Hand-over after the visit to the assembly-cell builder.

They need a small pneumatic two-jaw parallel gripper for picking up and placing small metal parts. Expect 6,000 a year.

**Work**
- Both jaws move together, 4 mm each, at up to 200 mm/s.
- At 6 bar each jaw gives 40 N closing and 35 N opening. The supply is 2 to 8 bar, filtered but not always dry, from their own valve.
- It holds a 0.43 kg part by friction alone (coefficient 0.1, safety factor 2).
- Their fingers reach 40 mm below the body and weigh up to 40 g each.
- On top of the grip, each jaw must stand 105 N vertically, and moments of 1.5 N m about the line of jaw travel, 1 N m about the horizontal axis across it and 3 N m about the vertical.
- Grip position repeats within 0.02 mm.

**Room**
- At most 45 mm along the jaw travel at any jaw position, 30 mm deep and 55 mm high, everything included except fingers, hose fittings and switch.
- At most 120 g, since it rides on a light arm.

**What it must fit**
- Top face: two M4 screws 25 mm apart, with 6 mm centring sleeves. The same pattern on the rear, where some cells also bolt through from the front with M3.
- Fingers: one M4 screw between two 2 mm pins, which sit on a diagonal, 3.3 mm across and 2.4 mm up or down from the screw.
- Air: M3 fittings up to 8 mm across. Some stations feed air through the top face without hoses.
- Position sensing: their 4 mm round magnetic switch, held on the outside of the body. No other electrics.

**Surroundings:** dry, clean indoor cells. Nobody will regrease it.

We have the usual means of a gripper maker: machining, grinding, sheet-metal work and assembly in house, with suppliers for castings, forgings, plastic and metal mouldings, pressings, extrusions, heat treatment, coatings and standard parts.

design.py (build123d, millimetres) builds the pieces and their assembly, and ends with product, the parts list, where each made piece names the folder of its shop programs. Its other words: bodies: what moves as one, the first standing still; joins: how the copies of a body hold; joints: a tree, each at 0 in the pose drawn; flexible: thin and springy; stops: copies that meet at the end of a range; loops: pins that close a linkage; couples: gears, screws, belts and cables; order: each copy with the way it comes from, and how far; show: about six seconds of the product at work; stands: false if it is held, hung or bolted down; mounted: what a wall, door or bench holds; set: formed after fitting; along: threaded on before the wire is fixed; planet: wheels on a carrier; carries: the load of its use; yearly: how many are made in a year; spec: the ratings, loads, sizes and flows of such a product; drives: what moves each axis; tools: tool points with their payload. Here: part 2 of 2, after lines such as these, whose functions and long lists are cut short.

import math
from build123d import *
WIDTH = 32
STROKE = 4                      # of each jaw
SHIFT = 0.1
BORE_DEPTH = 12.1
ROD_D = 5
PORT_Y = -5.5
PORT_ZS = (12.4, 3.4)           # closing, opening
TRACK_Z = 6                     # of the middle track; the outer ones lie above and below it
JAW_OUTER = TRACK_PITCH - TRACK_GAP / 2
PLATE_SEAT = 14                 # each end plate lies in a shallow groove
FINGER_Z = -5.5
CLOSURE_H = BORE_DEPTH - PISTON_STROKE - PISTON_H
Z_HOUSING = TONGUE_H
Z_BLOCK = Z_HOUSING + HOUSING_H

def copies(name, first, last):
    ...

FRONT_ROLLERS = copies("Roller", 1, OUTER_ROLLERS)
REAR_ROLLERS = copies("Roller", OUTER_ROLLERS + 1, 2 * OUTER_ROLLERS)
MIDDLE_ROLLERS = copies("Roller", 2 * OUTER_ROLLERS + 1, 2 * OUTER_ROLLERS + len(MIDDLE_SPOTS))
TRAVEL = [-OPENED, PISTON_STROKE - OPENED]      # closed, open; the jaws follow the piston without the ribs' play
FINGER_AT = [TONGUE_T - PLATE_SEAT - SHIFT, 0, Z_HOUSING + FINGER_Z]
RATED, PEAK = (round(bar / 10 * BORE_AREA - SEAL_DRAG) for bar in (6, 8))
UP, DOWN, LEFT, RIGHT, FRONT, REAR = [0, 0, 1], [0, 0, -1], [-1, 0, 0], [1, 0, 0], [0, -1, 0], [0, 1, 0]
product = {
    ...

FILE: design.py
    "order": [
        {"put": ["Guide housing-1"]},
        {"put": ["Rod bush-1", *copies("Housing dowel", 1, 2)], "from": UP, "travel": 12},
        # The tracks of housing and jaws are gauged as a set, which decides the grade of its rollers. Each cage is then filled, has its
        # open tabs closed over the rollers, and is greased.
        {"group": "middle row", "steps": [{"put": ["Middle cage-1"]}, {"put": MIDDLE_ROLLERS, "from": FRONT, "travel": 5}]},
        {"group": "front rows", "steps": [{"put": ["Outer cage-1"]}, {"put": FRONT_ROLLERS, "from": FRONT, "travel": 5}]},
        {"group": "rear rows", "steps": [{"put": ["Outer cage-2"]}, {"put": REAR_ROLLERS, "from": REAR, "travel": 5}]},
        {"group": "jaw pack", "steps": [
            {"put": ["Base jaw-2"]},
            {"put": copies("Finger pin", 3, 4), "from": RIGHT, "travel": 12},
            {"put": ["Wedge hook-1"], "from": FRONT, "travel": 15},
            {"put": ["@middle row"], "from": FRONT, "travel": 15},
            {"put": ["Base jaw-1"], "from": FRONT, "travel": 20},
            {"put": copies("Finger pin", 1, 2), "from": LEFT, "travel": 12},
        ]},
        # A nest that takes both tongues holds the pack shut, and stops on the housing's underside with the tracks in line
        {"put": ["@jaw pack"], "from": DOWN, "travel": 30},
        {"put": ["@front rows"], "from": RIGHT, "travel": 35},
        {"put": ["@rear rows"], "from": RIGHT, "travel": 35},
        {"put": ["End plate-1", "End plate-4"], "from": LEFT, "travel": 8},
        {"put": ["End screw-1", "End screw-4"], "from": LEFT, "travel": 10},
        {"put": ["End plate-2", "End plate-3"], "from": RIGHT, "travel": 8},
        {"put": ["End screw-2", "End screw-3"], "from": RIGHT, "travel": 10},
        {"group": "closure", "steps": [
            {"put": ["Bore closure-1"]},
            {"put": ["Rod seal-1"], "from": DOWN, "travel": 6},
            {"put": ["Closure seal-1"], "from": UP, "travel": 6},
        ]},
        {"put": ["@closure"], "from": UP, "travel": 15},
        {"group": "piston", "steps": [
            {"put": ["Piston-1"]},
            {"put": copies("Magnet", 1, 2), "from": UP, "travel": 6},
            {"put": ["Piston seal-1"], "from": DOWN, "travel": 6},
            {"put": ["Guide ring-1"], "from": UP, "travel": 6},
        ]},
        {"put": ["@piston"], "from": UP, "travel": 10},
        # A fixture holds the piston square to the dowels while its screw is tightened
        {"put": ["Piston screw-1"], "from": UP, "travel": 12},
        {"put": ["Cylinder block-1"], "from": UP, "travel": 20},
        {"put": copies("Joining screw", 1, 2), "from": UP, "travel": 22},
        {"put": copies("Port plug", 1, 2), "from": UP, "travel": 8},
        {"put": ["Type plate-1"], "from": FRONT, "travel": 8},
        {"put": ["Sensor bracket-1"], "from": FRONT, "travel": 10},
        {"put": copies("Bracket screw", 1, 2), "from": FRONT, "travel": 10},
    ],
    "show": [
        {"move": {"piston": TRAVEL[1]}, "seconds": 0.8},
        {"move": {"piston": TRAVEL[0]}, "seconds": 1.2},
        {"move": {"piston": TRAVEL[1]}, "seconds": 1.2},
        {"move": {"piston": TRAVEL[0]}, "seconds": 1.2},
        {"move": {"piston": TRAVEL[1]}, "seconds": 1},
        {"move": {"piston": 0}, "seconds": 0.6},
    ],
    "stands": False,
    "mounted": ["Cylinder block-1"],
    "carries": [{"on": ["Base jaw-1"], "newtons": 105}, {"on": ["Base jaw-2"], "newtons": 105}],
    "spec": {
        "grams": 100,
        "work": [{"drive": "piston", "by": "fluid", "out": f"{side} jaw", "travel": STROKE, "newtons": 40, "rated": RATED} for side in ("front", "rear")],
        "mates": [["Cylinder block-1", "M3"], ["Cylinder block-1", "M4"], ["Guide housing-1", "M4"], ["Base jaw-1", "M4"]],
        "loads": [
            {"in": "Cylinder block-1", "bar": 8},
            # Mx 1.5 N m, My 1 N m on top of the grip, and Mz 3 N m, each as one force on the jaw
            {"on": "Base jaw-1", "newtons": round(1500 / (TRACK_Z - FINGER_Z)), "way": REAR, "at": FINGER_AT},
            {"on": "Base jaw-1", "newtons": round(40 + 1000 / (TRACK_Z - FINGER_Z)), "way": LEFT, "at": FINGER_AT},
            {"on": "Base jaw-1", "newtons": round(3000 / PLATE_SEAT), "way": REAR, "at": [-PLATE_SEAT - SHIFT, -JAW_OUTER, Z_HOUSING]},
        ],
        "flows": [{"of": "air", "bar": 6, "in": [WIDTH / 2 - 1, PORT_Y, Z_BLOCK + port], "out": [0, ROD_D + 1, Z_BLOCK + room], "bore": 1}
                  for port, room in zip(PORT_ZS, (BORE_DEPTH - 1, CLOSURE_H + 1))],
    },
}
